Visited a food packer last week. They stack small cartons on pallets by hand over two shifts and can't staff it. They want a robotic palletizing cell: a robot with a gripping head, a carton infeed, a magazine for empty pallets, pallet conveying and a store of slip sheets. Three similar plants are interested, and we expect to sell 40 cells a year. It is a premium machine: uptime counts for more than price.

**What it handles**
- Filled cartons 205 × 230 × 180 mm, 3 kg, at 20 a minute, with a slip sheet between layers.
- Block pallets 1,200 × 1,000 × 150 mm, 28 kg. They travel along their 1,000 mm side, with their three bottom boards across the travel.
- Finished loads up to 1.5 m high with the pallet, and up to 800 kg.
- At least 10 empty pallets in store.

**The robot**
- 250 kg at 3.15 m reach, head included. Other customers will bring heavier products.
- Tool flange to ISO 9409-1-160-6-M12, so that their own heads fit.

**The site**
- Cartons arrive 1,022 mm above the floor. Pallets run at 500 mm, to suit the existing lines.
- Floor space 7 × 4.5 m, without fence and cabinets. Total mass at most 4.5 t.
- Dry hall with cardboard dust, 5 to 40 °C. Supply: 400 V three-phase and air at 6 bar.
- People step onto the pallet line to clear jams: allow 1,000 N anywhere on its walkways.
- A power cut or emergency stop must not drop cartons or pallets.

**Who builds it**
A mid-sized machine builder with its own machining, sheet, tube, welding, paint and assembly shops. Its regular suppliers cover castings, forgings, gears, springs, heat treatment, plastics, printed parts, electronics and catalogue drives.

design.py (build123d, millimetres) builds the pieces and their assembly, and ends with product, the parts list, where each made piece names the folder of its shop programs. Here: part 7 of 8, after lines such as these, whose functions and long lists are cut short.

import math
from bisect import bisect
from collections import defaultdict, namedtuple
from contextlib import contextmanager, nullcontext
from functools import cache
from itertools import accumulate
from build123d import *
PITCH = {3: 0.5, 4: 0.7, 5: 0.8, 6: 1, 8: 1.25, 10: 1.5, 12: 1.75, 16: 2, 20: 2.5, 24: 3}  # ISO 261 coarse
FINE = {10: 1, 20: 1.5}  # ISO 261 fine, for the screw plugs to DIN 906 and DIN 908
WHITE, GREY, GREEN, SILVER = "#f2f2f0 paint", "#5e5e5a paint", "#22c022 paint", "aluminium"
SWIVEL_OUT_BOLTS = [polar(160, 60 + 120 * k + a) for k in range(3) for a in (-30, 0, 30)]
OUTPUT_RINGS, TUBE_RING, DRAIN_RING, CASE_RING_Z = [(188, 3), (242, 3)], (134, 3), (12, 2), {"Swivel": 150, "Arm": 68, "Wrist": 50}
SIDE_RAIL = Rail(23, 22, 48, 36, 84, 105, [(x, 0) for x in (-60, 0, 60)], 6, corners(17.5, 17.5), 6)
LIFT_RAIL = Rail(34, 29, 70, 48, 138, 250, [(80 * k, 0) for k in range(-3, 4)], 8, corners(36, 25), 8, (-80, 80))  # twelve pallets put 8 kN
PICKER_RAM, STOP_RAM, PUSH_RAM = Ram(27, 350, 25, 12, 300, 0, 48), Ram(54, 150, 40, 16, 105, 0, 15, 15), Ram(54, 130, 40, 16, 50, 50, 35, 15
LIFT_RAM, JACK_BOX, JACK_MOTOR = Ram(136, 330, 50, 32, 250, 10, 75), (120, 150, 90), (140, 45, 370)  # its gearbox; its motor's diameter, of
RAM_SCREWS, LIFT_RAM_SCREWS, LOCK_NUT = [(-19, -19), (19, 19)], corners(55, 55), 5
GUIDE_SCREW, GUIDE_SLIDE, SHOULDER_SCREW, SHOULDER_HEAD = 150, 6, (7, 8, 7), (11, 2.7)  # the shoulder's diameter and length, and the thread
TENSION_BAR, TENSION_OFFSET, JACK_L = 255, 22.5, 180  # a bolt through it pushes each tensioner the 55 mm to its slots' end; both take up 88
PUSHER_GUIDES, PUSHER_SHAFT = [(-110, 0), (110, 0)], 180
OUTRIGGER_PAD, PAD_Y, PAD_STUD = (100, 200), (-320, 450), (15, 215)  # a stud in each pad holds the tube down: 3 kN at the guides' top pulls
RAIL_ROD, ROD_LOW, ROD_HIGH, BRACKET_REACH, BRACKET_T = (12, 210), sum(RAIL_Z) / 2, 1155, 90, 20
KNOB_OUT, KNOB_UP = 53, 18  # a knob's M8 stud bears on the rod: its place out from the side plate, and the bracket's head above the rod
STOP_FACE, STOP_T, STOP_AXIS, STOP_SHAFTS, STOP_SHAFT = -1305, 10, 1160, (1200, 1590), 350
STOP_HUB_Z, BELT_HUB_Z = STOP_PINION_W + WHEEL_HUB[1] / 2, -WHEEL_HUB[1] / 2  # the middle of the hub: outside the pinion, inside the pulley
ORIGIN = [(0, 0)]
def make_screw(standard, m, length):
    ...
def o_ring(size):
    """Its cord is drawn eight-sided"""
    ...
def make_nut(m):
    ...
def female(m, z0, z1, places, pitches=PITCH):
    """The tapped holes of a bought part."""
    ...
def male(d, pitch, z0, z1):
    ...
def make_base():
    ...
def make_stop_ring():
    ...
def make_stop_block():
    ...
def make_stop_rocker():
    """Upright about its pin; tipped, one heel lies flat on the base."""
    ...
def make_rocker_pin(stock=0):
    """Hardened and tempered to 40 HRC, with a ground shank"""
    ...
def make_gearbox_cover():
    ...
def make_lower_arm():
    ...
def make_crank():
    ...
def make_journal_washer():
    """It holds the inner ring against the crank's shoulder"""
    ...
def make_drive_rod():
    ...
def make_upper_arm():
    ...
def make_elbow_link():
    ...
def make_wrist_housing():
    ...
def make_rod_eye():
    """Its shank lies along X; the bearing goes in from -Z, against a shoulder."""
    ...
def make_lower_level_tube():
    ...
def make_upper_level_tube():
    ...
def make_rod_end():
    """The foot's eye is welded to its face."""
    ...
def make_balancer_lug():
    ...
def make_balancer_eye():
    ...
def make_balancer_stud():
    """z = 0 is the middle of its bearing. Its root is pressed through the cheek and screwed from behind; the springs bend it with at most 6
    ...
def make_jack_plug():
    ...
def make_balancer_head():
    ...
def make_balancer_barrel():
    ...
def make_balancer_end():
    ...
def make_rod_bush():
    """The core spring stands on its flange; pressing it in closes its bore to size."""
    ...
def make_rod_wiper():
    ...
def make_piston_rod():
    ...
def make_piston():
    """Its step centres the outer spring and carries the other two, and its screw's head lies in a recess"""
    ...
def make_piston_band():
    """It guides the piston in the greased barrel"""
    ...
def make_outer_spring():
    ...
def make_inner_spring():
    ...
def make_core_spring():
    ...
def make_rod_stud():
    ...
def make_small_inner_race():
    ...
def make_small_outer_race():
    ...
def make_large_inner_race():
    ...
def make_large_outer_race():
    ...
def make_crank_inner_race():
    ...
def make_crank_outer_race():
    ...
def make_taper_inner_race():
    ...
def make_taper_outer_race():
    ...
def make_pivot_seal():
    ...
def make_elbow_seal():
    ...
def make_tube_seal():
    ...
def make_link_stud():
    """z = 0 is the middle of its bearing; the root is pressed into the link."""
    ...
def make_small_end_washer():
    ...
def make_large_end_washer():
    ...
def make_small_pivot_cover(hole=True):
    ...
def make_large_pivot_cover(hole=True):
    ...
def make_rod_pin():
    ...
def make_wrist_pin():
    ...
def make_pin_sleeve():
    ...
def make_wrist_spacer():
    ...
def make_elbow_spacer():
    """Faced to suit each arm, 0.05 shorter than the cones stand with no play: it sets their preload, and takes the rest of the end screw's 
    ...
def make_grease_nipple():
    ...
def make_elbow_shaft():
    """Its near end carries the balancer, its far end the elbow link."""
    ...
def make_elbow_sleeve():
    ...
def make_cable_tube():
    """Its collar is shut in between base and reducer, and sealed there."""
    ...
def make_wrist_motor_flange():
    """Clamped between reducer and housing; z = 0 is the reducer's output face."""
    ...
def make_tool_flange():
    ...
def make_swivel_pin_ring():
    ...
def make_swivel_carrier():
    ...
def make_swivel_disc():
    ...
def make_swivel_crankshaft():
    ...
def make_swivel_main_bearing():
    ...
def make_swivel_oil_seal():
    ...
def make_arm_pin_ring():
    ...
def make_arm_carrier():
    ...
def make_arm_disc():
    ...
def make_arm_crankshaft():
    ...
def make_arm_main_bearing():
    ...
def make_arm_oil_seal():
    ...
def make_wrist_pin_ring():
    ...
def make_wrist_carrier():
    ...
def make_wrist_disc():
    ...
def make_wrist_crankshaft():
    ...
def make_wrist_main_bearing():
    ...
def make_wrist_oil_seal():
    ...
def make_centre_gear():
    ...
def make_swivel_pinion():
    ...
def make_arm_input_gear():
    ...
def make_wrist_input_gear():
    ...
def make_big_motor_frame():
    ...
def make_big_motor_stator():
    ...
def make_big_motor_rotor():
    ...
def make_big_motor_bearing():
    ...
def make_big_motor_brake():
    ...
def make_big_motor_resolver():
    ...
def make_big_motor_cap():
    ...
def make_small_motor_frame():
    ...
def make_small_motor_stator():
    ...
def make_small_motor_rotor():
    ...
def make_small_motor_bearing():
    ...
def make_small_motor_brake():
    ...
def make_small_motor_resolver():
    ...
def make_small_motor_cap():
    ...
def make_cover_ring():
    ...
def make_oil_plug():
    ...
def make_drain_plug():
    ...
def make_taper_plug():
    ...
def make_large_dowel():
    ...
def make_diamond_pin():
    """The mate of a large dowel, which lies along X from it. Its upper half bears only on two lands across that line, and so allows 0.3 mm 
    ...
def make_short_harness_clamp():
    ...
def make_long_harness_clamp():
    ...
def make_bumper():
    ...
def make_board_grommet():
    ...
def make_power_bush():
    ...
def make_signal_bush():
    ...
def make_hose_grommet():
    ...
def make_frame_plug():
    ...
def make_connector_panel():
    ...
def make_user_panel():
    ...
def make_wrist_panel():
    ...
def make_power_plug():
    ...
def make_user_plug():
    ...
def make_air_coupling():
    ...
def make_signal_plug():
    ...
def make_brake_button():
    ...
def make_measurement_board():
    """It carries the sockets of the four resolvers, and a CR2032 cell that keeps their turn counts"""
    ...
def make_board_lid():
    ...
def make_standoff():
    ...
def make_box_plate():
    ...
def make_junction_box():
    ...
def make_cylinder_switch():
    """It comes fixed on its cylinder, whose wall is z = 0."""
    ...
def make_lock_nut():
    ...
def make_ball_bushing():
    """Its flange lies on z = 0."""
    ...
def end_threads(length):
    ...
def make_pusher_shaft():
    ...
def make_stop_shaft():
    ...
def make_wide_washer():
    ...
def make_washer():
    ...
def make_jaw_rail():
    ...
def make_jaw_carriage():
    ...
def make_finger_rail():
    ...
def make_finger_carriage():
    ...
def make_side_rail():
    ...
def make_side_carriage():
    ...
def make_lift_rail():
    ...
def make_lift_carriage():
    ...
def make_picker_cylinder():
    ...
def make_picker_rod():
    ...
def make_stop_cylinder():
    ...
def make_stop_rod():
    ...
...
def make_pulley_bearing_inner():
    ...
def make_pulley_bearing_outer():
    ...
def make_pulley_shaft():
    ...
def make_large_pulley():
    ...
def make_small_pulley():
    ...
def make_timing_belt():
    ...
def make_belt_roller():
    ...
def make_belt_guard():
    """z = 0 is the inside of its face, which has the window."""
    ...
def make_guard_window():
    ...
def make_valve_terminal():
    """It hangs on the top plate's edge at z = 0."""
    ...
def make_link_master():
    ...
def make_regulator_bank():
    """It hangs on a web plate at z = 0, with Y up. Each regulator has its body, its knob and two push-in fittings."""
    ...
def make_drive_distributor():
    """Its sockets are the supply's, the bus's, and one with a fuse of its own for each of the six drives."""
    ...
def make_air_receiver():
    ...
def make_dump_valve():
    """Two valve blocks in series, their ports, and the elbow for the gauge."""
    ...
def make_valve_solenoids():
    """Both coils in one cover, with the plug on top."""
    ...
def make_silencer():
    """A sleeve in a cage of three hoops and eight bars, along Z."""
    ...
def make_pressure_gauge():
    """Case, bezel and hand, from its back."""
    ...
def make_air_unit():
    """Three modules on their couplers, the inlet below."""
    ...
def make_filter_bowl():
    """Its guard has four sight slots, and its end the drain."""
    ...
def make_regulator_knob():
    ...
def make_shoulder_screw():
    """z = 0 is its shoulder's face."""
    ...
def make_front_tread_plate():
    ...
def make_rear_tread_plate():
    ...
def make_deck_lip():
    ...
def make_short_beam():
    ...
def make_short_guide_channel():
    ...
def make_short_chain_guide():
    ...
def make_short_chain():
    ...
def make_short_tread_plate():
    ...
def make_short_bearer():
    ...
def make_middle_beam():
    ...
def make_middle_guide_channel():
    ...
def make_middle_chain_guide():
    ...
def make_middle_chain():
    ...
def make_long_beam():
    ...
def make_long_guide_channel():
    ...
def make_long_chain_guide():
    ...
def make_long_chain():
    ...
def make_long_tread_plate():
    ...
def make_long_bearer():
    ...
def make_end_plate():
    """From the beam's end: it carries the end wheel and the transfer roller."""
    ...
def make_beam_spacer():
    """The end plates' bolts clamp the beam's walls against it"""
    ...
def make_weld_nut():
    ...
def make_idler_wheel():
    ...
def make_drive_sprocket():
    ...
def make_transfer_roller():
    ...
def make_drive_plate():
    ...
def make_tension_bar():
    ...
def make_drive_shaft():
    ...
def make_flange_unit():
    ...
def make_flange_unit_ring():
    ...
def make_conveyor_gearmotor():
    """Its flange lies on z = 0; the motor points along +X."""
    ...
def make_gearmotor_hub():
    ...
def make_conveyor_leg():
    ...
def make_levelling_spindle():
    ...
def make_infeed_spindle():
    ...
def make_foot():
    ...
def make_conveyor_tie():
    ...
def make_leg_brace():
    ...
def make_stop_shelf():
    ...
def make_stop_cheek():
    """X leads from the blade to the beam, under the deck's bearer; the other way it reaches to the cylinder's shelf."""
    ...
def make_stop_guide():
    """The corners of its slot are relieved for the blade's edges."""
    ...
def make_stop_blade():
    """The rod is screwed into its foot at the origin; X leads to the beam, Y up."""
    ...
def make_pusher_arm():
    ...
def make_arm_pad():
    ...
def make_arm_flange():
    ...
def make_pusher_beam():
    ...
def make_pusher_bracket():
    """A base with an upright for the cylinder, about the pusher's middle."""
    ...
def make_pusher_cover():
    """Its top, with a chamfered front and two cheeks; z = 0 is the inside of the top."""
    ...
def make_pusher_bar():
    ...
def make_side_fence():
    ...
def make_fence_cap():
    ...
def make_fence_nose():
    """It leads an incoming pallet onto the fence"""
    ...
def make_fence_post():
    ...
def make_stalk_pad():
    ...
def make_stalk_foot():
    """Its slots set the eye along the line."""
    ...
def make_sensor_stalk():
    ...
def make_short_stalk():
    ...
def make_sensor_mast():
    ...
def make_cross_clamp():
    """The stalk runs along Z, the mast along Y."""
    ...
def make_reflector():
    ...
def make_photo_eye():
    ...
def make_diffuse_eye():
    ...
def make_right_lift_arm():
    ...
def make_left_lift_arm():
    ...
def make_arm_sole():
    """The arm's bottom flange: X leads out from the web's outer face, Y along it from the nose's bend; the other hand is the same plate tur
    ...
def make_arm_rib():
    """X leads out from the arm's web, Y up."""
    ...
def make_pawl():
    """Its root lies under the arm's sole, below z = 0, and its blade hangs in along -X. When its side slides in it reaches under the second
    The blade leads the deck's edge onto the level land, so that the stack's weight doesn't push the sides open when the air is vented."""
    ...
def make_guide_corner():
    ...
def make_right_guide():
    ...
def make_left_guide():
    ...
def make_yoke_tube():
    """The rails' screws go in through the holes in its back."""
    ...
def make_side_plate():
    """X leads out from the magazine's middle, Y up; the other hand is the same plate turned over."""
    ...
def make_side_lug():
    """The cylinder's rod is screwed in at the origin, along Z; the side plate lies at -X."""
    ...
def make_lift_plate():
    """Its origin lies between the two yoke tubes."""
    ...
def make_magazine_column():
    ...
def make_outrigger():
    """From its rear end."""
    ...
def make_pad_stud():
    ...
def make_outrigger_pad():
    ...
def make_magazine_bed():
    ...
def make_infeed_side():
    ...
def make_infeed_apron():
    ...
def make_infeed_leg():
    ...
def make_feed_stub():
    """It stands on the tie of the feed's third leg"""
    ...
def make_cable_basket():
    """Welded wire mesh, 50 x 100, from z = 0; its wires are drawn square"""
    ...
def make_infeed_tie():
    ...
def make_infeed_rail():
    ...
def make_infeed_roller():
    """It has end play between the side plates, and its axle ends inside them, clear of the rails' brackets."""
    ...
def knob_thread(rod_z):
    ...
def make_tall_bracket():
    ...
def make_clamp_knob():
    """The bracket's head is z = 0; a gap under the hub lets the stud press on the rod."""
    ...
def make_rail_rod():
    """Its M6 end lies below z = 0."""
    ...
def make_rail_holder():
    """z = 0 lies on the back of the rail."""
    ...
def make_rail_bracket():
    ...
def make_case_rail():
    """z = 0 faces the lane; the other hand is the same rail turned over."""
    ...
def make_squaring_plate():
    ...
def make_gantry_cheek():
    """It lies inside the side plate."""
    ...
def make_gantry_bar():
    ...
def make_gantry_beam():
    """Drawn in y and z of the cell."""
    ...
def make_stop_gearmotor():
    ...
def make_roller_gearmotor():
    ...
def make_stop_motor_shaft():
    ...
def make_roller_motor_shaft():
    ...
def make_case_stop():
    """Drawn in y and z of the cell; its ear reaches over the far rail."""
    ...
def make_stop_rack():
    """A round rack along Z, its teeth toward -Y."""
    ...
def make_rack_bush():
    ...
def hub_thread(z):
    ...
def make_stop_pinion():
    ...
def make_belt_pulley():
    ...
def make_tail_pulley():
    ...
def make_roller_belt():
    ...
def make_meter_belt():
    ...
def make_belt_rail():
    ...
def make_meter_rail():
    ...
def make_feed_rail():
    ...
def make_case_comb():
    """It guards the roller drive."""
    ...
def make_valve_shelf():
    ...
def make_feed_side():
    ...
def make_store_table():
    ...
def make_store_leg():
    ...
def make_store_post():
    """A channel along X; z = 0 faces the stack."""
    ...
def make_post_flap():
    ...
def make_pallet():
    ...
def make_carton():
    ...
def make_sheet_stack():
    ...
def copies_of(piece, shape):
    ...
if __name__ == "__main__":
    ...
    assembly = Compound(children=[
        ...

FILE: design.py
        *copies_of("Screw M6x12", make_screw("ISO4762", 6, 12)),  # Screw M6x12
        *copies_of("Outrigger pad", make_outrigger_pad()),  # Outrigger pad
        *copies_of("Pad stud", make_pad_stud()),  # Pad stud
        *copies_of("Outrigger", make_outrigger()),  # Outrigger
        *copies_of("Magazine bed", make_magazine_bed()),  # Magazine bed
        *copies_of("Magazine column", make_magazine_column()),  # Magazine column
        *copies_of("Short beam", make_short_beam()),  # Short beam
        *copies_of("Conveyor leg", make_conveyor_leg()),  # Conveyor leg
        *copies_of("Drive plate", make_drive_plate()),  # Drive plate
        *copies_of("Tension bar", make_tension_bar()),  # Tension bar
        *copies_of("Weld nut", make_weld_nut()),  # Weld nut
        *copies_of("Middle beam", make_middle_beam()),  # Middle beam
        *copies_of("Conveyor tie", make_conveyor_tie()),  # Conveyor tie
        *copies_of("Short guide channel", make_short_guide_channel()),  # Short guide channel
        *copies_of("Short chain guide", make_short_chain_guide()),  # Short chain guide
        *copies_of("Countersunk screw M4x20", make_screw("ISO10642", 4, 20)),  # Countersunk screw M4x20
        *copies_of("Shoulder screw", make_shoulder_screw()),  # Shoulder screw
        *copies_of("Middle guide channel", make_middle_guide_channel()),  # Middle guide channel
        *copies_of("Middle chain guide", make_middle_chain_guide()),  # Middle chain guide
        *copies_of("Levelling spindle", make_levelling_spindle()),  # Levelling spindle
        *copies_of("Infeed spindle", make_infeed_spindle()),  # Infeed spindle
        *copies_of("Foot", make_foot()),  # Foot
        *copies_of("Drive sprocket", make_drive_sprocket()),  # Drive sprocket
        *copies_of("Conveyor gearmotor", make_conveyor_gearmotor()),  # Conveyor gearmotor
        *copies_of("Gearmotor hub", make_gearmotor_hub()),  # Gearmotor hub
        *copies_of("Screw M12x30", make_screw("ISO4762", 12, 30)),  # Screw M12x30
        *copies_of("Drive shaft", make_drive_shaft()),  # Drive shaft
        *copies_of("Flange unit", make_flange_unit()),  # Flange unit
        *copies_of("Flange unit ring", make_flange_unit_ring()),  # Flange unit ring
        *copies_of("Bolt M12x30", make_screw("ISO4017", 12, 30)),  # Bolt M12x30
        *copies_of("Idler wheel", make_idler_wheel()),  # Idler wheel
        *copies_of("Bolt M12x85", make_screw("ISO4017", 12, 85)),  # Bolt M12x85
        *copies_of("Washer M12", make_washer()),  # Washer M12
        *copies_of("Bolt M12x90", make_screw("ISO4017", 12, 90)),  # Bolt M12x90
        *copies_of("Nut M12", make_nut(12)),  # Nut M12
        *copies_of("Lock nut", make_lock_nut()),  # Lock nut
        *copies_of("Bolt M10x180", make_screw("ISO4017", 10, JACK_L)),  # Bolt M10x180
        *copies_of("Beam spacer", make_beam_spacer()),  # Beam spacer
        *copies_of("End plate", make_end_plate()),  # End plate
        *copies_of("Transfer roller", make_transfer_roller()),  # Transfer roller
        *copies_of("Bolt M8x80", make_screw("ISO4017", 8, 80)),  # Bolt M8x80
        *copies_of("Nut M8", make_nut(8)),  # Nut M8
        *copies_of("Short chain", make_short_chain()),  # Short chain
        *copies_of("Middle chain", make_middle_chain()),  # Middle chain
        *copies_of("Deck lip", make_deck_lip()),  # Deck lip
        *copies_of("Long bearer", make_long_bearer()),  # Long bearer
        *copies_of("Short bearer", make_short_bearer()),  # Short bearer
        *copies_of("Rear tread plate", make_rear_tread_plate()),  # Rear tread plate
        *copies_of("Front tread plate", make_front_tread_plate()),  # Front tread plate
        *copies_of("Long tread plate", make_long_tread_plate()),  # Long tread plate
        *copies_of("Short tread plate", make_short_tread_plate()),  # Short tread plate
        *copies_of("Long beam", make_long_beam()),  # Long beam
        *copies_of("Stop shelf", make_stop_shelf()),  # Stop shelf
        *copies_of("Stop cheek", make_stop_cheek()),  # Stop cheek
        *copies_of("Stop guide", make_stop_guide()),  # Stop guide
        *copies_of("Arm pad", make_arm_pad()),  # Arm pad
        *copies_of("Arm flange", make_arm_flange()),  # Arm flange
        *copies_of("Bolt M8x20", make_screw("ISO4017", 8, 20)),  # Bolt M8x20
        *copies_of("Pusher arm", make_pusher_arm()),  # Pusher arm
        *copies_of("Pusher beam", make_pusher_beam()),  # Pusher beam
        *copies_of("Pusher bracket", make_pusher_bracket()),  # Pusher bracket
        *copies_of("Hose grommet", make_hose_grommet()),  # Hose grommet
        *copies_of("Fence post", make_fence_post()),  # Fence post
        *copies_of("Side fence", make_side_fence()),  # Side fence
        *copies_of("Fence nose", make_fence_nose()),  # Fence nose
        *copies_of("Fence cap", make_fence_cap()),  # Fence cap
        *copies_of("Stop cylinder", make_stop_cylinder()),  # Stop cylinder
        *copies_of("Stop rod", make_stop_rod()),  # Stop rod
        *copies_of("Stop switch", make_cylinder_switch()),  # Stop switch
        *copies_of("Screw M6x20", make_screw("ISO4762", 6, 20)),  # Screw M6x20
        *copies_of("Stop blade", make_stop_blade()),  # Stop blade
        *copies_of("Pusher cylinder", make_pusher_cylinder()),  # Pusher cylinder
        *copies_of("Pusher rod", make_pusher_rod()),  # Pusher rod
        *copies_of("Pusher switch", make_cylinder_switch()),  # Pusher switch
        *copies_of("Screw M6x16", make_screw("ISO4762", 6, 16)),  # Screw M6x16
        *copies_of("Pusher bar", make_pusher_bar()),  # Pusher bar
        *copies_of("Ball bushing", make_ball_bushing()),  # Ball bushing
        *copies_of("Pusher shaft", make_pusher_shaft()),  # Pusher shaft
        *copies_of("Countersunk screw M8x25", make_screw("ISO10642", 8, 25)),  # Countersunk screw M8x25
        *copies_of("Pusher cover", make_pusher_cover()),  # Pusher cover
        *copies_of("Long guide channel", make_long_guide_channel()),  # Long guide channel
        *copies_of("Long chain guide", make_long_chain_guide()),  # Long chain guide
        *copies_of("Long chain", make_long_chain()),  # Long chain
        *copies_of("Leg brace", make_leg_brace()),  # Leg brace
        *copies_of("Lift jack", make_lift_jack()),  # Lift jack
        *copies_of("Lift screw", make_lift_screw()),  # Lift screw
        *copies_of("Lift rail", make_lift_rail()),  # Lift rail
        *copies_of("Lift carriage", make_lift_carriage()),  # Lift carriage
        *copies_of("Screw M8x25", make_screw("ISO4762", 8, 25)),  # Screw M8x25
        *copies_of("Lift plate", make_lift_plate()),  # Lift plate
        *copies_of("Yoke tube", make_yoke_tube()),  # Yoke tube
        *copies_of("Screw M8x30", make_screw("ISO4762", 8, 30)),  # Screw M8x30
        *copies_of("Side lug", make_side_lug()),  # Side lug
        *copies_of("Side rail", make_side_rail()),  # Side rail
        *copies_of("Side carriage", make_side_carriage()),  # Side carriage
        *copies_of("Side plate", make_side_plate()),  # Side plate
        *copies_of("Right guide", make_right_guide()),  # Right guide
        *copies_of("Guide corner", make_guide_corner()),  # Guide corner
        *copies_of("Right lift arm", make_right_lift_arm()),  # Right lift arm
        *copies_of("Arm rib", make_arm_rib()),  # Arm rib
        *copies_of("Arm sole", make_arm_sole()),  # Arm sole
        *copies_of("Pawl", make_pawl()),  # Pawl
        *copies_of("Screw M6x30", make_screw("ISO4762", 6, 30)),  # Screw M6x30
        *copies_of("Screw M6x35", make_screw("ISO4762", 6, 35)),  # Screw M6x35
        *copies_of("Left guide", make_left_guide()),  # Left guide
        *copies_of("Left lift arm", make_left_lift_arm()),  # Left lift arm
        *copies_of("Stalk pad", make_stalk_pad()),  # Stalk pad
        *copies_of("Stalk foot", make_stalk_foot()),  # Stalk foot
        *copies_of("Sensor stalk", make_sensor_stalk()),  # Sensor stalk
        *copies_of("Short stalk", make_short_stalk()),  # Short stalk
        *copies_of("Cross clamp", make_cross_clamp()),  # Cross clamp
        *copies_of("Sensor mast", make_sensor_mast()),  # Sensor mast
        *copies_of("Reflector", make_reflector()),  # Reflector
        *copies_of("Photo eye", make_photo_eye()),  # Photo eye
        *copies_of("Diffuse eye", make_diffuse_eye()),  # Diffuse eye
        *copies_of("Infeed leg", make_infeed_leg()),  # Infeed leg
        *copies_of("Feed stub", make_feed_stub()),  # Feed stub
        *copies_of("Infeed tie", make_infeed_tie()),  # Infeed tie
        *copies_of("Cable basket", make_cable_basket()),  # Cable basket
        *copies_of("Infeed rail", make_infeed_rail()),  # Infeed rail
        *copies_of("Valve shelf", make_valve_shelf()),  # Valve shelf
        *copies_of("Infeed side", make_infeed_side()),  # Infeed side
        *copies_of("Infeed apron", make_infeed_apron()),  # Infeed apron
        *copies_of("Belt rail", make_belt_rail()),  # Belt rail
        *copies_of("Meter rail", make_meter_rail()),  # Meter rail
        *copies_of("Feed rail", make_feed_rail()),  # Feed rail
        *copies_of("Screw M6x25", make_screw("ISO4762", 6, 25)),  # Screw M6x25
        *copies_of("Tail pulley", make_tail_pulley()),  # Tail pulley
        *copies_of("Nut M10", make_nut(10)),  # Nut M10
        *copies_of("Infeed roller", make_infeed_roller()),  # Infeed roller
        *copies_of("Case comb", make_case_comb()),  # Case comb
        *copies_of("Gantry bar", make_gantry_bar()),  # Gantry bar
        *copies_of("Gantry cheek", make_gantry_cheek()),  # Gantry cheek
        *copies_of("Gantry beam", make_gantry_beam()),  # Gantry beam
        *copies_of("Bolt M8x12", make_screw("ISO4017", 8, 12)),  # Bolt M8x12
        *copies_of("Rack bush", make_rack_bush()),  # Rack bush
        *copies_of("Stop gearmotor", make_stop_gearmotor()),  # Stop gearmotor
        *copies_of("Stop motor shaft", make_stop_motor_shaft()),  # Stop motor shaft
        *copies_of("Case stop", make_case_stop()),  # Case stop
        *copies_of("Stop pinion", make_stop_pinion()),  # Stop pinion
        *copies_of("Stop rack", make_stop_rack()),  # Stop rack
        *copies_of("Stop shaft", make_stop_shaft()),  # Stop shaft
        *copies_of("Wide washer", make_wide_washer()),  # Wide washer
        *copies_of("Roller gearmotor", make_roller_gearmotor()),  # Roller gearmotor
        *copies_of("Roller motor shaft", make_roller_motor_shaft()),  # Roller motor shaft
        *copies_of("Belt pulley", make_belt_pulley()),  # Belt pulley
        *copies_of("Roller belt", make_roller_belt()),  # Roller belt
        *copies_of("Meter belt", make_meter_belt()),  # Meter belt
        *copies_of("Rail bracket", make_rail_bracket()),  # Rail bracket
        *copies_of("Tall bracket", make_tall_bracket()),  # Tall bracket
        *copies_of("Clamp knob", make_clamp_knob()),  # Clamp knob
        *copies_of("Rail rod", make_rail_rod()),  # Rail rod
        *copies_of("Rail holder", make_rail_holder()),  # Rail holder
        *copies_of("Case rail", make_case_rail()),  # Case rail
        *copies_of("Squaring plate", make_squaring_plate()),  # Squaring plate
        *copies_of("Valve terminal", make_valve_terminal()),  # Valve terminal
        *copies_of("Nut M6", make_nut(6)),  # Nut M6
        *copies_of("Feed side", make_feed_side()),  # Feed side
        *copies_of("Store table", make_store_table()),  # Store table
        *copies_of("Store leg", make_store_leg()),  # Store leg
        *copies_of("Store post", make_store_post()),  # Store post
        *copies_of("Post flap", make_post_flap()),  # Post flap
        *copies_of("Sheet stack", make_sheet_stack()),  # Sheet stack
        *copies_of("Stop ring", make_stop_ring()),  # Stop ring
        *copies_of("Centre gear", make_centre_gear()),  # Centre gear
        *copies_of("Swivel pinion", make_swivel_pinion()),  # Swivel pinion
        *copies_of("Swivel pin ring", make_swivel_pin_ring()),  # Swivel pin ring
        *copies_of("Swivel carrier", make_swivel_carrier()),  # Swivel carrier
        *copies_of("Swivel oil seal", make_swivel_oil_seal()),  # Swivel oil seal
        *copies_of("Swivel main bearing", make_swivel_main_bearing()),  # Swivel main bearing
        *copies_of("Swivel disc", make_swivel_disc()),  # Swivel disc
        *copies_of("Swivel crankshaft", make_swivel_crankshaft()),  # Swivel crankshaft
        *copies_of("O-ring 474x4", o_ring((474, 4))),  # O-ring 474x4
        *copies_of("O-ring 134x3", o_ring((134, 3))),  # O-ring 134x3
        *copies_of("O-ring 12x2", o_ring(DRAIN_RING)),  # O-ring 12x2
        *copies_of("Screw M16x100", make_screw("ISO4762", 16, 100)),  # Screw M16x100
        *copies_of("Base", make_base()),  # Base
        *copies_of("Large dowel", make_large_dowel()),  # Large dowel
        *copies_of("Diamond pin", make_diamond_pin()),  # Diamond pin
        *copies_of("Taper plug", make_taper_plug()),  # Taper plug
        *copies_of("Stop rocker", make_stop_rocker()),  # Stop rocker

        *copies_of("Rocker pin", make_rocker_pin()),  # Rocker pin
        *copies_of("Stop block", make_stop_block()),  # Stop block
        *copies_of("Bolt M16x55", make_screw("ISO4017", 16, 55)),  # Bolt M16x55
        *copies_of("Cable tube", make_cable_tube()),  # Cable tube
        *copies_of("Screw M20x70", make_screw("ISO4762", 20, 70)),  # Screw M20x70
        *copies_of("Tube seal", make_tube_seal()),  # Tube seal
        *copies_of("Oil plug", make_oil_plug()),  # Oil plug
        *copies_of("Bolt M24x130", make_screw("ISO4017", 24, 130)),  # Bolt M24x130
        *copies_of("Big motor stator", make_big_motor_stator()),  # Big motor stator
        *copies_of("Big motor frame", make_big_motor_frame()),  # Big motor frame
        *copies_of("Big motor brake", make_big_motor_brake()),  # Big motor brake
        *copies_of("Big motor resolver", make_big_motor_resolver()),  # Big motor resolver
        *copies_of("Big motor cap", make_big_motor_cap()),  # Big motor cap
        *copies_of("Big motor bearing", make_big_motor_bearing()),  # Big motor bearing
        *copies_of("Big motor rotor", make_big_motor_rotor()),  # Big motor rotor
        *copies_of("O-ring 184x3", o_ring((184, 3))),  # O-ring 184x3
        *copies_of("Power bush", make_power_bush()),  # Power bush
        *copies_of("Signal bush", make_signal_bush()),  # Signal bush
        *copies_of("Screw M12x35", make_screw("ISO4762", 12, 35)),  # Screw M12x35
        *copies_of("Bumper", make_bumper()),  # Bumper
        *copies_of("Frame plug", make_frame_plug()),  # Frame plug
        *copies_of("Connector panel", make_connector_panel()),  # Connector panel
        *copies_of("User panel", make_user_panel()),  # User panel
        *copies_of("Power plug", make_power_plug()),  # Power plug
        *copies_of("Screw M4x12", make_screw("ISO4762", 4, 12)),  # Screw M4x12
        *copies_of("Air coupling", make_air_coupling()),  # Air coupling
        *copies_of("Nut M16", make_nut(16)),  # Nut M16
        *copies_of("Signal plug", make_signal_plug()),  # Signal plug
        *copies_of("Brake button", make_brake_button()),  # Brake button
        *copies_of("Board grommet", make_board_grommet()),  # Board grommet
        *copies_of("Board lid", make_board_lid()),  # Board lid
        *copies_of("Standoff", make_standoff()),  # Standoff
        *copies_of("Measurement board", make_measurement_board()),  # Measurement board
        *copies_of("Screw M4x10", make_screw("ISO4762", 4, 10)),  # Screw M4x10
        *copies_of("Lower arm", make_lower_arm()),  # Lower arm
        *copies_of("Long harness clamp", make_long_harness_clamp()),  # Long harness clamp
        *copies_of("Screw M10x40", make_screw("ISO4762", 10, 40)),  # Screw M10x40
        *copies_of("Taper outer race", make_taper_outer_race()),  # Taper outer race
        *copies_of("Taper inner race", make_taper_inner_race()),  # Taper inner race
        *copies_of("Crank", make_crank()),  # Crank
        *copies_of("Crank outer race", make_crank_outer_race()),  # Crank outer race
        *copies_of("Crank inner race", make_crank_inner_race()),  # Crank inner race
        *copies_of("Journal washer", make_journal_washer()),  # Journal washer
        *copies_of("Arm input gear", make_arm_input_gear()),  # Arm input gear
        *copies_of("Arm pin ring", make_arm_pin_ring()),  # Arm pin ring
        *copies_of("Arm carrier", make_arm_carrier()),  # Arm carrier
        *copies_of("Arm oil seal", make_arm_oil_seal()),  # Arm oil seal
        *copies_of("Arm main bearing", make_arm_main_bearing()),  # Arm main bearing
        *copies_of("Arm disc", make_arm_disc()),  # Arm disc
        *copies_of("Arm crankshaft", make_arm_crankshaft()),  # Arm crankshaft
        *copies_of("O-ring 322x4", o_ring((322, 4))),  # O-ring 322x4
        *copies_of("O-ring 188x3", o_ring((188, 3))),  # O-ring 188x3
        *copies_of("O-ring 242x3", o_ring((242, 3))),  # O-ring 242x3
        *copies_of("Screw M16x120", make_screw("ISO4762", 16, 120)),  # Screw M16x120
        *copies_of("Cover ring", make_cover_ring()),  # Cover ring
        *copies_of("Gearbox cover", make_gearbox_cover()),  # Gearbox cover
        *copies_of("Screw M10x30", make_screw("ISO4762", 10, 30)),  # Screw M10x30
        *copies_of("Drain plug", make_drain_plug()),  # Drain plug
        *copies_of("Upper arm", make_upper_arm()),  # Upper arm
        *copies_of("Short harness clamp", make_short_harness_clamp()),  # Short harness clamp
        *copies_of("Wrist spacer", make_wrist_spacer()),  # Wrist spacer
        *copies_of("Elbow spacer", make_elbow_spacer()),  # Elbow spacer
        *copies_of("Grease nipple", make_grease_nipple()),  # Grease nipple
        *copies_of("Elbow seal", make_elbow_seal()),  # Elbow seal
        *copies_of("Large outer race", make_large_outer_race()),  # Large outer race
        *copies_of("Large inner race", make_large_inner_race()),  # Large inner race
        *copies_of("Pivot seal", make_pivot_seal()),  # Pivot seal
        *copies_of("Elbow shaft", make_elbow_shaft()),  # Elbow shaft
        *copies_of("Elbow sleeve", make_elbow_sleeve()),  # Elbow sleeve
        *copies_of("Drive rod", make_drive_rod()),  # Drive rod
        *copies_of("Rod pin", make_rod_pin()),  # Rod pin
        *copies_of("Pin sleeve", make_pin_sleeve()),  # Pin sleeve
        *copies_of("Box plate", make_box_plate()),  # Box plate
        *copies_of("Junction box", make_junction_box()),  # Junction box
        *copies_of("Screw M5x12", make_screw("ISO4762", 5, 12)),  # Screw M5x12
        *copies_of("Screw M8x20", make_screw("ISO4762", 8, 20)),  # Screw M8x20
        *copies_of("Wrist housing", make_wrist_housing()),  # Wrist housing
        *copies_of("Wrist motor flange", make_wrist_motor_flange()),  # Wrist motor flange
        *copies_of("Wrist input gear", make_wrist_input_gear()),  # Wrist input gear
        *copies_of("Wrist pin ring", make_wrist_pin_ring()),  # Wrist pin ring
        *copies_of("Wrist carrier", make_wrist_carrier()),  # Wrist carrier
        *copies_of("Wrist oil seal", make_wrist_oil_seal()),  # Wrist oil seal
        *copies_of("Wrist main bearing", make_wrist_main_bearing()),  # Wrist main bearing
        *copies_of("Wrist disc", make_wrist_disc()),  # Wrist disc
        *copies_of("Wrist crankshaft", make_wrist_crankshaft()),  # Wrist crankshaft
        *copies_of("O-ring 165x3", o_ring((165, 3))),  # O-ring 165x3
        *copies_of("Screw M8x40", make_screw("ISO4762", 8, 40)),  # Screw M8x40
        *copies_of("Tool flange", make_tool_flange()),  # Tool flange
        *copies_of("Small motor stator", make_small_motor_stator()),  # Small motor stator
        *copies_of("Small motor frame", make_small_motor_frame()),  # Small motor frame
        *copies_of("Small motor brake", make_small_motor_brake()),  # Small motor brake
        *copies_of("Small motor resolver", make_small_motor_resolver()),  # Small motor resolver
        *copies_of("Small motor cap", make_small_motor_cap()),  # Small motor cap
        *copies_of("Small motor bearing", make_small_motor_bearing()),  # Small motor bearing
        *copies_of("Small motor rotor", make_small_motor_rotor()),  # Small motor rotor
        *copies_of("O-ring 112x2", o_ring((112, 2))),  # O-ring 112x2
        *copies_of("Wrist panel", make_wrist_panel()),  # Wrist panel
        *copies_of("User plug", make_user_plug()),  # User plug
        *copies_of("Wrist pin", make_wrist_pin()),  # Wrist pin
        *copies_of("Lower level tube", make_lower_level_tube()),  # Lower level tube
        *copies_of("Rod eye", make_rod_eye()),  # Rod eye
        *copies_of("Small outer race", make_small_outer_race()),  # Small outer race
        *copies_of("Small inner race", make_small_inner_race()),  # Small inner race
        *copies_of("Link stud", make_link_stud()),  # Link stud
        *copies_of("Small end washer", make_small_end_washer()),  # Small end washer
        *copies_of("Countersunk screw M10x25", make_screw("ISO10642", 10, 25)),  # Countersunk screw M10x25
        *copies_of("Small pivot cover", make_small_pivot_cover()),  # Small pivot cover
        *copies_of("Upper level tube", make_upper_level_tube()),  # Upper level tube
        *copies_of("Elbow link", make_elbow_link()),  # Elbow link
        *copies_of("Large end washer", make_large_end_washer()),  # Large end washer
        *copies_of("Countersunk screw M12x30", make_screw("ISO10642", 12, 30)),  # Countersunk screw M12x30
        *copies_of("Large pivot cover", make_large_pivot_cover()),  # Large pivot cover
        *copies_of("Balancer end", make_balancer_end()),  # Balancer end
        *copies_of("Rod bush", make_rod_bush()),  # Rod bush
        *copies_of("Rod wiper", make_rod_wiper()),  # Rod wiper
        *copies_of("Piston rod", make_piston_rod()),  # Piston rod
        *copies_of("Inner spring", make_inner_spring()),  # Inner spring
        *copies_of("Core spring", make_core_spring()),  # Core spring
        *copies_of("Outer spring", make_outer_spring()),  # Outer spring
        *copies_of("Piston", make_piston()),  # Piston
        *copies_of("Piston band", make_piston_band()),  # Piston band
        *copies_of("Screw M20x50", make_screw("ISO4762", 20, 50)),  # Screw M20x50
        *copies_of("Balancer barrel", make_balancer_barrel()),  # Balancer barrel
        *copies_of("Balancer head", make_balancer_head()),  # Balancer head
        *copies_of("Balancer lug", make_balancer_lug()),  # Balancer lug
        *copies_of("Jack plug", make_jack_plug()),  # Jack plug
        *copies_of("Rod stud", make_rod_stud()),  # Rod stud
        *copies_of("Rod end", make_rod_end()),  # Rod end
        *copies_of("Balancer eye", make_balancer_eye()),  # Balancer eye
        *copies_of("Balancer stud", make_balancer_stud()),  # Balancer stud
        *copies_of("Head frame", make_head_frame()),  # Head frame
        *copies_of("Head neck", make_head_neck()),  # Head neck
        *copies_of("Dowel", make_dowel()),  # Dowel
        *copies_of("Tray floor", make_tray_floor()),  # Tray floor
        *copies_of("Tray rim", make_tray_rim()),  # Tray rim
        *copies_of("Top plate", make_top_plate()),  # Top plate
        *copies_of("Web plate", make_web_plate()),  # Web plate
        *copies_of("Cross web", make_cross_web()),  # Cross web
        *copies_of("Link master", make_link_master()),  # Link master
        *copies_of("Regulator bank", make_regulator_bank()),  # Regulator bank
        *copies_of("Drive distributor", make_drive_distributor()),  # Drive distributor
        *copies_of("Bolt M12x60", make_screw("ISO4017", 12, 60)),  # Bolt M12x60
        *copies_of("Gear plate", make_gear_plate()),  # Gear plate
        *copies_of("Pulley bearing outer", make_pulley_bearing_outer()),  # Pulley bearing outer
        *copies_of("Pulley bearing inner", make_pulley_bearing_inner()),  # Pulley bearing inner
        *copies_of("Pulley shaft", make_pulley_shaft()),  # Pulley shaft
        *copies_of("Jaw pinion", make_jaw_pinion()),  # Jaw pinion
        *copies_of("Pinion bracket", make_pinion_bracket()),  # Pinion bracket
        *copies_of("Screw M6x55", make_screw("ISO4762", 6, 55)),  # Screw M6x55
        *copies_of("Drive gearhead", make_drive_gearhead()),  # Drive gearhead
        *copies_of("Drive motor", make_drive_motor()),  # Drive motor
        *copies_of("Drive electronics", make_drive_electronics()),  # Drive electronics
        *copies_of("Drive output", make_drive_output()),  # Drive output
        *copies_of("Screw M5x25", make_screw("ISO4762", 5, 25)),  # Screw M5x25
        *copies_of("Small pulley", make_small_pulley()),  # Small pulley
        *copies_of("Set screw", make_set_screw()),  # Set screw
        *copies_of("Large pulley", make_large_pulley()),  # Large pulley
        *copies_of("Timing belt", make_timing_belt()),  # Timing belt
        *copies_of("Belt roller", make_belt_roller()),  # Belt roller
        *copies_of("Rack guide", make_rack_guide()),  # Rack guide
        *copies_of("Belt guard", make_belt_guard()),  # Belt guard
        *copies_of("Guard window", make_guard_window()),  # Guard window
        *copies_of("Screw M3x8", make_screw("ISO4762", 3, 8)),  # Screw M3x8
        *copies_of("Nut M3", make_nut(3)),  # Nut M3
        *copies_of("Jaw rail", make_jaw_rail()),  # Jaw rail
        *copies_of("Jaw carriage", make_jaw_carriage()),  # Jaw carriage
        *copies_of("Hanger block", make_hanger_block()),  # Hanger block
        *copies_of("Jaw hanger", make_jaw_hanger()),  # Jaw hanger
        *copies_of("Small dowel", make_small_dowel()),  # Small dowel
        *copies_of("Screw M4x25", make_screw("ISO4762", 4, 25)),  # Screw M4x25
        *copies_of("Frame post", make_frame_post()),  # Frame post
        *copies_of("Picker frame", make_picker_frame()),  # Picker frame
        *copies_of("Picker cylinder", make_picker_cylinder()),  # Picker cylinder
        *copies_of("Picker rod", make_picker_rod()),  # Picker rod
        *copies_of("Picker switch", make_cylinder_switch()),  # Picker switch
        *copies_of("Suction cup", make_suction_cup()),  # Suction cup
        *copies_of("Jaw beam", make_jaw_beam()),  # Jaw beam
        *copies_of("Rack post", make_rack_post()),  # Rack post
        *copies_of("Countersunk screw M8x35", make_screw("ISO10642", 8, 35)),  # Countersunk screw M8x35
        *copies_of("Cup bar", make_cup_bar()),  # Cup bar
        *copies_of("Cup stem", make_cup_stem()),  # Cup stem
        *copies_of("Finger rail", make_finger_rail()),  # Finger rail
        *copies_of("Finger carriage", make_finger_carriage()),  # Finger carriage
        *copies_of("Screw M4x20", make_screw("ISO4762", 4, 20)),  # Screw M4x20
        *copies_of("Finger slide", make_finger_slide()),  # Finger slide
        *copies_of("Countersunk screw M3x12", make_screw("ISO10642", 3, 12)),  # Countersunk screw M3x12
        *copies_of("Finger rack", make_finger_rack()),  # Finger rack
        *copies_of("Screw M3x16", make_screw("ISO4762", 3, 16)),  # Screw M3x16
        *copies_of("Drive stand", make_drive_stand()),  # Drive stand
        *copies_of("Screw M5x16", make_screw("ISO4762", 5, 16)),  # Screw M5x16
        *copies_of("Finger pinion", make_finger_pinion()),  # Finger pinion
        *copies_of("Finger spacer", make_finger_spacer()),  # Finger spacer
        *copies_of("Clamp cylinder", make_clamp_cylinder()),  # Clamp cylinder
        *copies_of("Clamp plunger", make_clamp_plunger()),  # Clamp plunger
        *copies_of("Screw M5x65", make_screw("ISO4762", 5, 65)),  # Screw M5x65
        *copies_of("Finger", make_finger()),  # Finger
        *copies_of("Screw M5x40", make_screw("ISO4762", 5, 40)),  # Screw M5x40
        *copies_of("Jaw rack", make_jaw_rack()),  # Jaw rack
        *copies_of("Air receiver", make_air_receiver()),  # Air receiver
        *copies_of("Dump valve", make_dump_valve()),  # Dump valve
        *copies_of("Valve solenoids", make_valve_solenoids()),  # Valve solenoids
        *copies_of("Air unit", make_air_unit()),  # Air unit
        *copies_of("Filter bowl", make_filter_bowl()),  # Filter bowl
        *copies_of("Regulator knob", make_regulator_knob()),  # Regulator knob
        *copies_of("Silencer", make_silencer()),  # Silencer
        *copies_of("Pressure gauge", make_pressure_gauge()),  # Pressure gauge
        *copies_of("Pallet", make_pallet()),  # Pallet
        *copies_of("Carton", make_carton()),  # Carton
    ])

    product = {
        "name": "Robotic palletizing cell",
        "yearly": 40,
        "pieces": {
            "Turning frame": {"folder": "turning_frame", "material": "ductile iron", "finish": WHITE},
            "Floor plate": {"folder": "floor_plate", "material": "mild steel S235", "finish": WHITE},
            "Pedestal drum": {"folder": "pedestal_drum", "material": "mild steel S235", "finish": WHITE},
            "Gusset": {"folder": "gusset", "material": "mild steel S235", "finish": WHITE},
            "Pedestal top": {"folder": "pedestal_top", "material": "mild steel S235", "finish": WHITE},
            "Earth lug": {"bought": "crimped ring lug 16 mm2 for M10, protective earth", "finish": "copper", "grams": 12},
            "Bolt M10x20": {"bought": "ISO4017 M10x20", "finish": "zinc steel"},
            "Mounting pad": {"folder": "mounting_pad", "material": "mild steel S235", "finish": WHITE},
            "Post plate": {"folder": "post_plate", "material": "mild steel S235", "finish": "#8e9094 paint"},
            "Service post": {"folder": "service_post", "material": "mild steel S235", "finish": "#8e9094 paint"},
            "Field block": {"bought": "field distributor, 8 ports M12, 24 V", "finish": "#606266 plastic", "grams": 400},
            "Screw M6x12": {"bought": "ISO4762 M6x12", "finish": "zinc steel"},
            "Outrigger pad": {"folder": "outrigger_pad", "material": "mild steel S235", "finish": "#242424 paint"},
            "Pad stud": {"bought": "threaded stud DIN 976 M16 x 200, 8.8", "finish": "zinc steel", "grams": 270, "threads": male(16, 2, *PAD_STUD)},
            "Outrigger": {"folder": "outrigger", "material": "mild steel S235", "finish": "#242424 paint"},
            "Magazine bed": {"folder": "magazine_bed", "material": "mild steel S235", "finish": "#242424 paint"},
            "Magazine column": {"folder": "magazine_column", "material": "mild steel S235", "finish": "#7a7c7e paint"},
            "Short beam": {"folder": "short_beam", "material": "mild steel S235", "finish": GREY},
            "Conveyor leg": {"folder": "conveyor_leg", "material": "mild steel S235", "finish": GREY},
            "Drive plate": {"folder": "drive_plate", "material": "mild steel S235", "finish": GREY},
            "Tension bar": {"folder": "tension_bar", "material": "mild steel S235", "finish": GREY},
            "Weld nut": {"bought": "weld nut DIN 929 M12", "finish": "steel", "grams": 15, "threads": female(12, 0, 10, ORIGIN), "material": "mild steel S235"},
            "Middle beam": {"folder": "middle_beam", "material": "mild steel S235", "finish": GREY},
            "Conveyor tie": {"folder": "conveyor_tie", "material": "mild steel S235", "finish": GREY},
            "Short guide channel": {"folder": "short_guide_channel", "material": "mild steel S235", "finish": "#8c8e8e paint"},
            "Short chain guide": {"folder": "short_chain_guide", "material": "HDPE", "finish": "#2f8f78 plastic"},
            "Countersunk screw M4x20": {"bought": "ISO10642 M4x20", "finish": "zinc steel"},
            "Shoulder screw": {"bought": "pan head shoulder screw DIN 923 M5 x 8", "finish": "zinc steel", "grams": 5, "threads": male(5, 0.8, 0, -SHOULDER_SCREW[2])},
            "Middle guide channel": {"folder": "middle_guide_channel", "material": "mild steel S235", "finish": "#8c8e8e paint"},
            "Middle chain guide": {"folder": "middle_chain_guide", "material": "HDPE", "finish": "#2f8f78 plastic"},
            "Levelling spindle": {"bought": "levelling spindle M20 with ribbed knock-in insert and locknut", "finish": "zinc steel", "grams": 950},
            "Infeed spindle": {"bought": "levelling spindle M20 with ribbed knock-in insert 60 x 60 and locknut", "finish": "zinc steel", "grams": 700},
            "Foot": {"folder": "foot", "material": "mild steel S235", "finish": "#85888c zinc steel"},
            "Drive sprocket": {"bought": "sprocket 10B-2, 18 teeth, bore 35 with key and set screw", "finish": "blackened steel", "grams": 1100},
            "Conveyor gearmotor": {"bought": "worm geared motor 400 V 0.75 kW, 42 rpm, 130 N m, hollow shaft 35", "finish": "#4a5560 paint", "grams": 19000},
            "Gearmotor hub": {"bought": "worm geared motor 400 V 0.75 kW, 42 rpm, 130 N m, hollow shaft 35", "finish": "steel", "grams": 2000},
            "Screw M12x30": {"bought": "ISO4762 M12x30", "finish": "blackened steel"},
            "Drive shaft": {"folder": "drive_shaft", "material": "steel C45", "finish": "steel"},
            "Flange unit": {"bought": "flange bearing unit UCF 207", "finish": "#3c4a48 paint", "grams": 1000},
            "Flange unit ring": {"bought": "flange bearing unit UCF 207", "finish": "steel", "grams": 450},
            "Bolt M12x30": {"bought": "ISO4017 M12x30", "finish": "zinc steel"},
            "Idler wheel": {"bought": "idler sprocket 10B-2, 18 teeth, on a sealed ball bearing with spacers", "finish": "blackened steel", "grams": 900},
            "Bolt M12x85": {"bought": "ISO4017 M12x85", "finish": "zinc steel"},
            "Washer M12": {"bought": "ISO7089 M12", "finish": "zinc steel"},
            "Bolt M12x90": {"bought": "ISO4017 M12x90", "finish": "zinc steel"},
            "Nut M12": {"bought": "ISO4032 M12", "finish": "zinc steel"},
            "Lock nut": {"bought": "ISO4035 M10", "finish": "zinc steel"},
            "Bolt M10x180": {"bought": "ISO4017 M10x180", "finish": "zinc steel"},
            "Beam spacer": {"folder": "beam_spacer", "material": "mild steel S235", "finish": "zinc steel"},
            "End plate": {"folder": "end_plate", "material": "mild steel S235", "finish": "zinc steel"},
            "Transfer roller": {"bought": "transfer roller 22 x 56 on an 8 axle", "finish": "white plastic", "grams": 70},
            "Bolt M8x80": {"bought": "ISO4017 M8x80", "finish": "zinc steel"},
            "Nut M8": {"bought": "ISO4032 M8", "finish": "zinc steel"},
            "Short chain": {"bought": "duplex roller chain 10B-2, short loop", "finish": "#3a3834 steel", "grams": 7300},
            "Middle chain": {"bought": "duplex roller chain 10B-2, middle loop", "finish": "#3a3834 steel", "grams": 6800},
            "Deck lip": {"folder": "deck_lip", "material": "aluminium 6061-T6", "finish": "#e4e6ea aluminium"},
            "Long bearer": {"folder": "long_bearer", "material": "aluminium 6061-T6", "finish": SILVER},
            "Short bearer": {"folder": "short_bearer", "material": "aluminium 6061-T6", "finish": SILVER},
            "Rear tread plate": {"bought": "aluminium tread plate EN 1386, 4 mm, rice grain, cut to 1262 x 468", "finish": "#e4e6ea aluminium", "grams": 6500, "material": "aluminium 5052-H32"},
            "Front tread plate": {"bought": "aluminium tread plate EN 1386, 4 mm, rice grain, cut to 677 x 468", "finish": "#e4e6ea aluminium", "grams": 3500, "material": "aluminium 5052-H32"},
            "Long tread plate": {"bought": "aluminium tread plate EN 1386, 4 mm, rice grain, cut to 1975 x 468", "finish": "#e4e6ea aluminium", "grams": 10200, "material": "aluminium 5052-H32"},
            "Short tread plate": {"bought": "aluminium tread plate EN 1386, 4 mm, rice grain, cut to 1710 x 468", "finish": "#e4e6ea aluminium", "grams": 8800, "material": "aluminium 5052-H32"},
            "Long beam": {"folder": "long_beam", "material": "mild steel S235", "finish": GREY},
            "Stop shelf": {"folder": "stop_shelf", "material": "mild steel S235", "finish": GREY},
            "Stop cheek": {"folder": "stop_cheek", "material": "mild steel S235", "finish": GREY},
            "Stop guide": {"folder": "stop_guide", "material": "mild steel S235", "finish": GREY},
            "Arm pad": {"folder": "arm_pad", "material": "mild steel S235", "finish": GREY},
            "Arm flange": {"folder": "arm_flange", "material": "mild steel S235", "finish": "#7c7c7a paint"},
            "Bolt M8x20": {"bought": "ISO4017 M8x20", "finish": "zinc steel"},
            "Pusher arm": {"folder": "pusher_arm", "material": "mild steel S235", "finish": "#7c7c7a paint"},
            "Pusher beam": {"folder": "pusher_beam", "material": "mild steel S235", "finish": "#7c7c7a paint"},
            "Pusher bracket": {"folder": "pusher_bracket", "material": "mild steel S235", "finish": "#7c7c7a paint"},
            "Hose grommet": {"bought": "rubber cable bush 16 x 10", "finish": "black rubber", "grams": 2},
            "Fence post": {"folder": "fence_post", "material": "mild steel S235", "finish": "#c4c8d0 zinc steel"},
            "Side fence": {"folder": "side_fence", "material": "mild steel S235", "finish": "#c4c8d0 zinc steel"},
            "Fence nose": {"folder": "fence_nose", "material": "mild steel S235", "finish": "#c4c8d0 zinc steel"},
            "Fence cap": {"bought": "ribbed tube plug 40 x 40", "finish": "#b4b8bc plastic", "grams": 10},
            "Stop cylinder": {"bought": "double-acting air cylinder with spanner flats on its rod and two end switches 24 V, 40 x 105, 6 bar", "finish": SILVER, "grams": 900, "threads": female(6, 0, -14, RAM_SCREWS)},
            "Stop rod": {"bought": "double-acting air cylinder with spanner flats on its rod and two end switches 24 V, 40 x 105, 6 bar", "finish": "chrome", "grams": 300, "threads": male(10, 1.5, STOP_RAM.reach, STOP_RAM.reach + STOP_RAM.thread)},
            "Stop switch": {"bought": "double-acting air cylinder with spanner flats on its rod and two end switches 24 V, 40 x 105, 6 bar", "finish": "black plastic", "grams": 10},
            "Screw M6x20": {"bought": "ISO4762 M6x20", "finish": "zinc steel"},
            "Stop blade": {"folder": "stop_blade", "material": "mild steel S235", "finish": "#c4c6c8 zinc steel"},
            "Pusher cylinder": {"bought": "double-acting air cylinder with spanner flats on its rod and two end switches 24 V, 40 x 50, 6 bar", "finish": SILVER, "grams": 750, "threads": female(6, 0, -14, RAM_SCREWS)},
            "Pusher rod": {"bought": "double-acting air cylinder with spanner flats on its rod and two end switches 24 V, 40 x 50, 6 bar", "finish": "chrome", "grams": 260, "threads": male(10, 1.5, PUSH_RAM.reach, PUSH_RAM.reach + PUSH_RAM.thread)},
            "Pusher switch": {"bought": "double-acting air cylinder with spanner flats on its rod and two end switches 24 V, 40 x 50, 6 bar", "finish": "black plastic", "grams": 10},
            "Screw M6x16": {"bought": "ISO4762 M6x16", "finish": "zinc steel"},
            "Pusher bar": {"folder": "pusher_bar", "material": "mild steel S235", "finish": "#9a9a98 paint"},
            "Ball bushing": {"bought": "flanged linear ball bushing LMH 16 LUU", "finish": "steel", "grams": 190},
            "Pusher shaft": {"bought": "hardened and ground guide shaft 16 x 180, both ends tapped M8", "finish": "chrome", "grams": 270, "threads": end_threads(PUSHER_SHAFT)},
            "Countersunk screw M8x25": {"bought": "ISO10642 M8x25", "finish": "zinc steel"},
            "Pusher cover": {"folder": "pusher_cover", "material": "mild steel S235", "finish": "#9a9a98 paint"},
            "Long guide channel": {"folder": "long_guide_channel", "material": "mild steel S235", "finish": "#8c8e8e paint"},
            "Long chain guide": {"folder": "long_chain_guide", "material": "HDPE", "finish": "#2f8f78 plastic"},
            "Long chain": {"bought": "duplex roller chain 10B-2, long loop", "finish": "#3a3834 steel", "grams": 7700},
            "Leg brace": {"folder": "leg_brace", "material": "mild steel S235", "finish": GREY},
            "Lift jack": {"bought": "ball screw jack 25 kN, screw 32 x 10, worm 6:1, stroke 250, with brake motor 400 V 1.1 kW 2800 rpm, encoder and limit switches", "finish": "#4a5560 paint", "grams": 24000, "threads": female(12, -LIFT_RAM.length, 18 - LIFT_RAM.length, LIFT_RAM_SCREWS)},
            "Lift screw": {"bought": "ball screw jack 25 kN, screw 32 x 10, worm 6:1, stroke 250, with brake motor 400 V 1.1 kW 2800 rpm, encoder and limit switches", "finish": "steel", "grams": 2400, "threads": male(10, 1.5, LIFT_RAM.reach, LIFT_RAM.reach + 10)},
            "Lift rail": {"bought": "profile rail 35 x 560, tapped from below, with two long carriages and end stops", "finish": "steel", "grams": 3500, "threads": female(LIFT_RAIL.m, 0, round(0.75 * LIFT_RAIL.height), LIFT_RAIL.holes)},
            "Lift carriage": {"bought": "profile rail 35 x 560, tapped from below, with two long carriages and end stops", "finish": "steel", "grams": 1600, "threads": female(LIFT_RAIL.car_m, LIFT_RAIL.car_h, LIFT_RAIL.car_h - 1.75 * LIFT_RAIL.car_m, LIFT_RAIL.car_holes)},
            "Screw M8x25": {"bought": "ISO4762 M8x25", "finish": "zinc steel"},
            "Lift plate": {"folder": "lift_plate", "material": "mild steel S235", "finish": GREEN},
            "Yoke tube": {"folder": "yoke_tube", "material": "mild steel S235", "finish": GREEN},
            "Screw M8x30": {"bought": "ISO4762 M8x30", "finish": "zinc steel"},
            "Side lug": {"folder": "side_lug", "material": "mild steel S235", "finish": "zinc steel"},
            "Side rail": {"bought": "profile rail 25 with carriage and end stops", "finish": "steel", "grams": 700, "threads": female(SIDE_RAIL.m, 0, round(0.75 * SIDE_RAIL.height), SIDE_RAIL.holes)},
            "Side carriage": {"bought": "profile rail 25 with carriage and end stops", "finish": "steel", "grams": 510, "threads": female(SIDE_RAIL.car_m, SIDE_RAIL.car_h, SIDE_RAIL.car_h - 1.75 * SIDE_RAIL.car_m, SIDE_RAIL.car_holes)},
            "Side plate": {"folder": "side_plate", "material": "mild steel S235", "finish": GREEN},
            "Right guide": {"folder": "right_guide", "material": "mild steel S235", "finish": GREEN},
            "Guide corner": {"folder": "guide_corner", "material": "mild steel S235", "finish": GREEN},
            "Right lift arm": {"folder": "right_lift_arm", "material": "mild steel S235", "finish": GREEN},
            "Arm rib": {"folder": "arm_rib", "material": "mild steel S235", "finish": GREEN},
            "Arm sole": {"folder": "arm_sole", "material": "mild steel S235", "finish": GREEN},
            "Pawl": {"folder": "pawl", "material": "mild steel S235", "finish": "zinc steel"},
            "Screw M6x30": {"bought": "ISO4762 M6x30", "finish": "zinc steel"},
            "Screw M6x35": {"bought": "ISO4762 M6x35", "finish": "zinc steel"},
            "Left guide": {"folder": "left_guide", "material": "mild steel S235", "finish": GREEN},
            "Left lift arm": {"folder": "left_lift_arm", "material": "mild steel S235", "finish": GREEN},
            "Stalk pad": {"folder": "stalk_pad", "material": "mild steel S235", "finish": GREY},
            "Stalk foot": {"folder": "stalk_foot", "material": "stainless steel 304", "finish": "stainless"},
            "Sensor stalk": {"folder": "sensor_stalk", "material": "stainless steel 304", "finish": "stainless"},
            "Short stalk": {"folder": "short_stalk", "material": "stainless steel 304", "finish": "stainless"},
            "Cross clamp": {"bought": "cross clamp for two 12 rods", "finish": SILVER, "grams": 60},
            "Sensor mast": {"folder": "sensor_mast", "material": "stainless steel 304", "finish": "stainless"},
            "Reflector": {"bought": "reflector 50 x 60 with rod clamp", "finish": "#a4aaa6 plastic", "grams": 45},
            "Photo eye": {"bought": "retro-reflective photo-electric sensor 24 V with rod clamp", "finish": "#9c9c9c plastic", "grams": 70},
            "Diffuse eye": {"bought": "diffuse photo-electric sensor 24 V with background suppression and rod clamp", "finish": "#9c9c9c plastic", "grams": 70},
            "Infeed leg": {"folder": "infeed_leg", "material": "mild steel S235", "finish": "#6e6a64 paint"},
            "Feed stub": {"folder": "feed_stub", "material": "mild steel S235", "finish": "#6e6a64 paint"},
            "Infeed tie": {"folder": "infeed_tie", "material": "mild steel S235", "finish": "#6e6a64 paint"},
            "Cable basket": {"bought": "wire mesh cable tray 200 x 50", "finish": "#6c6e6c zinc steel", "grams": 1900, "material": "mild steel S235"},
            "Infeed rail": {"folder": "infeed_rail", "material": "mild steel S235", "finish": "#6e6a64 paint"},
            "Valve shelf": {"folder": "valve_shelf", "material": "mild steel S235", "finish": "#a8aaae paint"},
            "Infeed side": {"folder": "infeed_side", "material": "mild steel S235", "finish": "#6e6a64 paint"},
            "Infeed apron": {"folder": "infeed_apron", "material": "mild steel S235", "finish": "#6e6a64 paint"},
            "Belt rail": {"folder": "belt_rail", "material": "HDPE", "finish": "white plastic"},
            "Meter rail": {"folder": "meter_rail", "material": "HDPE", "finish": "white plastic"},
            "Feed rail": {"folder": "feed_rail", "material": "HDPE", "finish": "white plastic"},
            "Screw M6x25": {"bought": "ISO4762 M6x25", "finish": "zinc steel"},
            "Tail pulley": {"bought": "flanged idler pulley 28 x 34 on an M8 stud, with ball bearings", "finish": "steel", "grams": 160, "threads": male(8, 1.25, 0, -5)},
            "Nut M10": {"bought": "ISO4032 M10", "finish": "zinc steel"},
            "Infeed roller": {"bought": "conveyor roller 48 on an 8 axle, with ball bearings", "finish": "#e8e8e8 plastic", "grams": 700},
            "Case comb": {"folder": "case_comb", "material": "mild steel S235", "finish": "#e8a010 paint"},
            "Gantry bar": {"folder": "gantry_bar", "material": "mild steel S235", "finish": "#c0c2c4 zinc steel"},
            "Gantry cheek": {"folder": "gantry_cheek", "material": "mild steel S235", "finish": "#c0c2c4 zinc steel"},
            "Gantry beam": {"folder": "gantry_beam", "material": "mild steel S235", "finish": "#c0c2c4 zinc steel"},
            "Bolt M8x12": {"bought": "ISO4017 M8x12", "finish": "zinc steel"},
            "Rack bush": {"bought": "sintered bronze bush 20 x 24 x 12", "finish": "bronze", "grams": 12},
            "Stop gearmotor": {"bought": "helical geared motor 400 V 0.18 kW, 28 rpm, 45 N m, with brake and encoder", "finish": "#c8cacc paint", "grams": 6300, "threads": female(6, 0, 8, [(-45, 0), (45, 0)])},
            "Stop motor shaft": {"bought": "helical geared motor 400 V 0.18 kW, 28 rpm, 45 N m, with brake and encoder", "finish": "steel", "grams": 130},
            "Case stop": {"folder": "case_stop", "material": "aluminium 6061-T6", "finish": SILVER},
            "Stop pinion": {"bought": "spur gear module 2, 42 teeth, 20 wide, C45, with hub, bore 16 with keyway", "finish": "blackened steel", "grams": 910, "threads": hub_thread(STOP_HUB_Z)},

            "Stop rack": {"bought": "round rack module 2, 20 x 380, C45, end tapped M8", "finish": "blackened steel", "grams": 860, "threads": female(8, 0, 20, ORIGIN)},
            "Stop shaft": {"bought": "hardened and ground guide shaft 16 x 350, both ends tapped M8", "finish": "chrome", "grams": 540, "threads": end_threads(STOP_SHAFT)},
            "Wide washer": {"bought": "large washer to ISO 7093, 8.4 x 24 x 2", "finish": "zinc steel", "grams": 6},
            "Roller gearmotor": {"bought": "helical geared motor 400 V 0.25 kW, 280 rpm", "finish": "#3f6fb4 paint", "grams": 7000, "threads": female(6, 0, 8, [(-45, 0), (45, 0)])},
            "Roller motor shaft": {"bought": "helical geared motor 400 V 0.25 kW, 280 rpm", "finish": "steel", "grams": 150},
            "Belt pulley": {"bought": "flanged flat belt pulley 28 x 34, with hub, keyed", "finish": "steel", "grams": 210, "threads": hub_thread(BELT_HUB_Z)},
            "Roller belt": {"bought": "endless elastic flat belt 30 x 2, long", "finish": "black rubber", "grams": 120},
            "Meter belt": {"bought": "endless elastic flat belt 30 x 2, long", "finish": "black rubber", "grams": 160},
            "Rail bracket": {"bought": "side guide bracket for a 12 rod, low, PA6-GF30 with M8 insert", "finish": "black plastic", "grams": 330, "threads": knob_thread(ROD_LOW)},
            "Tall bracket": {"bought": "side guide bracket for a 12 rod, tall, PA6-GF30 with M8 insert", "finish": "black plastic", "grams": 420, "threads": knob_thread(ROD_HIGH)},
            "Clamp knob": {"bought": "star knob 45 with M8 x 14 stud, stainless", "finish": "chrome", "grams": 60, "threads": male(8, PITCH[8], 2, RAIL_ROD[0] / 2 - KNOB_UP)},
            "Rail rod": {"bought": "guide rail rod 12 x 210 with M6 end, stainless", "finish": "stainless steel", "grams": 190, "threads": male(6, 1, 0, -15)},
            "Rail holder": {"folder": "rail_holder", "material": "aluminium 6061-T6", "finish": SILVER},
            "Case rail": {"folder": "case_rail", "material": "HDPE", "finish": "black plastic"},
            "Squaring plate": {"folder": "squaring_plate", "material": "stainless steel 304", "finish": "#b09a78 stainless"},
            "Valve terminal": {"bought": "valve terminal 24 V of 14 slices: 10 bistable 5/2 valves and 4 latching vacuum ejectors with vacuum switches, with regulator and IO-Link", "finish": "#b4b6b8 paint", "grams": 2300},
            "Nut M6": {"bought": "ISO4032 M6", "finish": "zinc steel"},
            "Feed side": {"folder": "feed_side", "material": "mild steel S235", "finish": "#857560 paint"},
            "Store table": {"folder": "store_table", "material": "mild steel S235", "finish": GREY},
            "Store leg": {"folder": "store_leg", "material": "mild steel S235", "finish": GREY},
            "Store post": {"folder": "store_post", "material": "mild steel S235", "finish": "#8a9098 paint"},
            "Post flap": {"folder": "post_flap", "material": "mild steel S235", "finish": "#8a9098 paint"},
            "Sheet stack": {"bought": "stack of slip sheets 1180 x 980", "finish": "#b9a48c paper", "grams": 30000, "prop": True, "material": "card"},
            "Stop ring": {"folder": "stop_ring", "material": "ductile iron", "finish": WHITE},
            "Centre gear": {"bought": "hollow cycloidal reducer RV-500C class with its spur gear set, 191:1, 4900 N m", "finish": "blackened steel", "grams": 12000},
            "Swivel pinion": {"bought": "hollow cycloidal reducer RV-500C class with its spur gear set, 191:1, 4900 N m", "finish": "blackened steel", "grams": 1100},
            "Swivel pin ring": {"bought": "hollow cycloidal reducer RV-500C class with its spur gear set, 191:1, 4900 N m", "finish": WHITE, "grams": 50000},
            "Swivel carrier": {"bought": "hollow cycloidal reducer RV-500C class with its spur gear set, 191:1, 4900 N m", "finish": "blackened steel", "grams": 52000, "threads": female(20, 0, 36, SWIVEL_OUT_BOLTS)},
            "Swivel oil seal": {"bought": "hollow cycloidal reducer RV-500C class with its spur gear set, 191:1, 4900 N m", "finish": "black rubber", "grams": 250},
            "Swivel main bearing": {"bought": "hollow cycloidal reducer RV-500C class with its spur gear set, 191:1, 4900 N m", "finish": "chrome", "grams": 2600},
            "Swivel disc": {"bought": "hollow cycloidal reducer RV-500C class with its spur gear set, 191:1, 4900 N m", "finish": "steel", "grams": 9500},
            "Swivel crankshaft": {"bought": "hollow cycloidal reducer RV-500C class with its spur gear set, 191:1, 4900 N m", "finish": "blackened steel", "grams": 2300},
            "O-ring 474x4": {"bought": "ORING 474x4", "finish": "black rubber"},
            "O-ring 134x3": {"bought": "ORING 134x3", "finish": "black rubber"},
            "O-ring 12x2": {"bought": "ORING 12x2", "finish": "black rubber"},
            "Screw M16x100": {"bought": "ISO4762 M16x100 12.9", "finish": "blackened steel"},
            "Base": {"folder": "base", "material": "ductile iron", "finish": WHITE},
            "Large dowel": {"bought": "ISO2338 16x40", "finish": "steel"},
            "Diamond pin": {"bought": "diamond locating pin 16 x 40, hardened and ground", "finish": "steel", "grams": 50},
            "Taper plug": {"bought": "magnetic taper plug DIN 906 M10 x 1", "finish": "steel", "grams": 4, "threads": male(10, FINE[10], 0, -8)},
            "Stop rocker": {"folder": "stop_rocker", "material": "structural steel S355", "finish": WHITE},
            "Rocker pin": {"folder": "rocker_pin", "material": "alloy steel 42CrMo4", "finish": "steel"},
            "Stop block": {"folder": "stop_block", "material": "structural steel S355", "finish": WHITE},
            "Bolt M16x55": {"bought": "ISO4017 M16x55", "finish": "zinc steel"},
            "Cable tube": {"folder": "cable_tube", "material": "structural steel S355", "finish": "steel"},
            "Screw M20x70": {"bought": "ISO4762 M20x70 12.9", "finish": "blackened steel"},
            "Tube seal": {"bought": "shaft seal 110 x 140 x 12 NBR", "finish": "black rubber", "grams": 110},
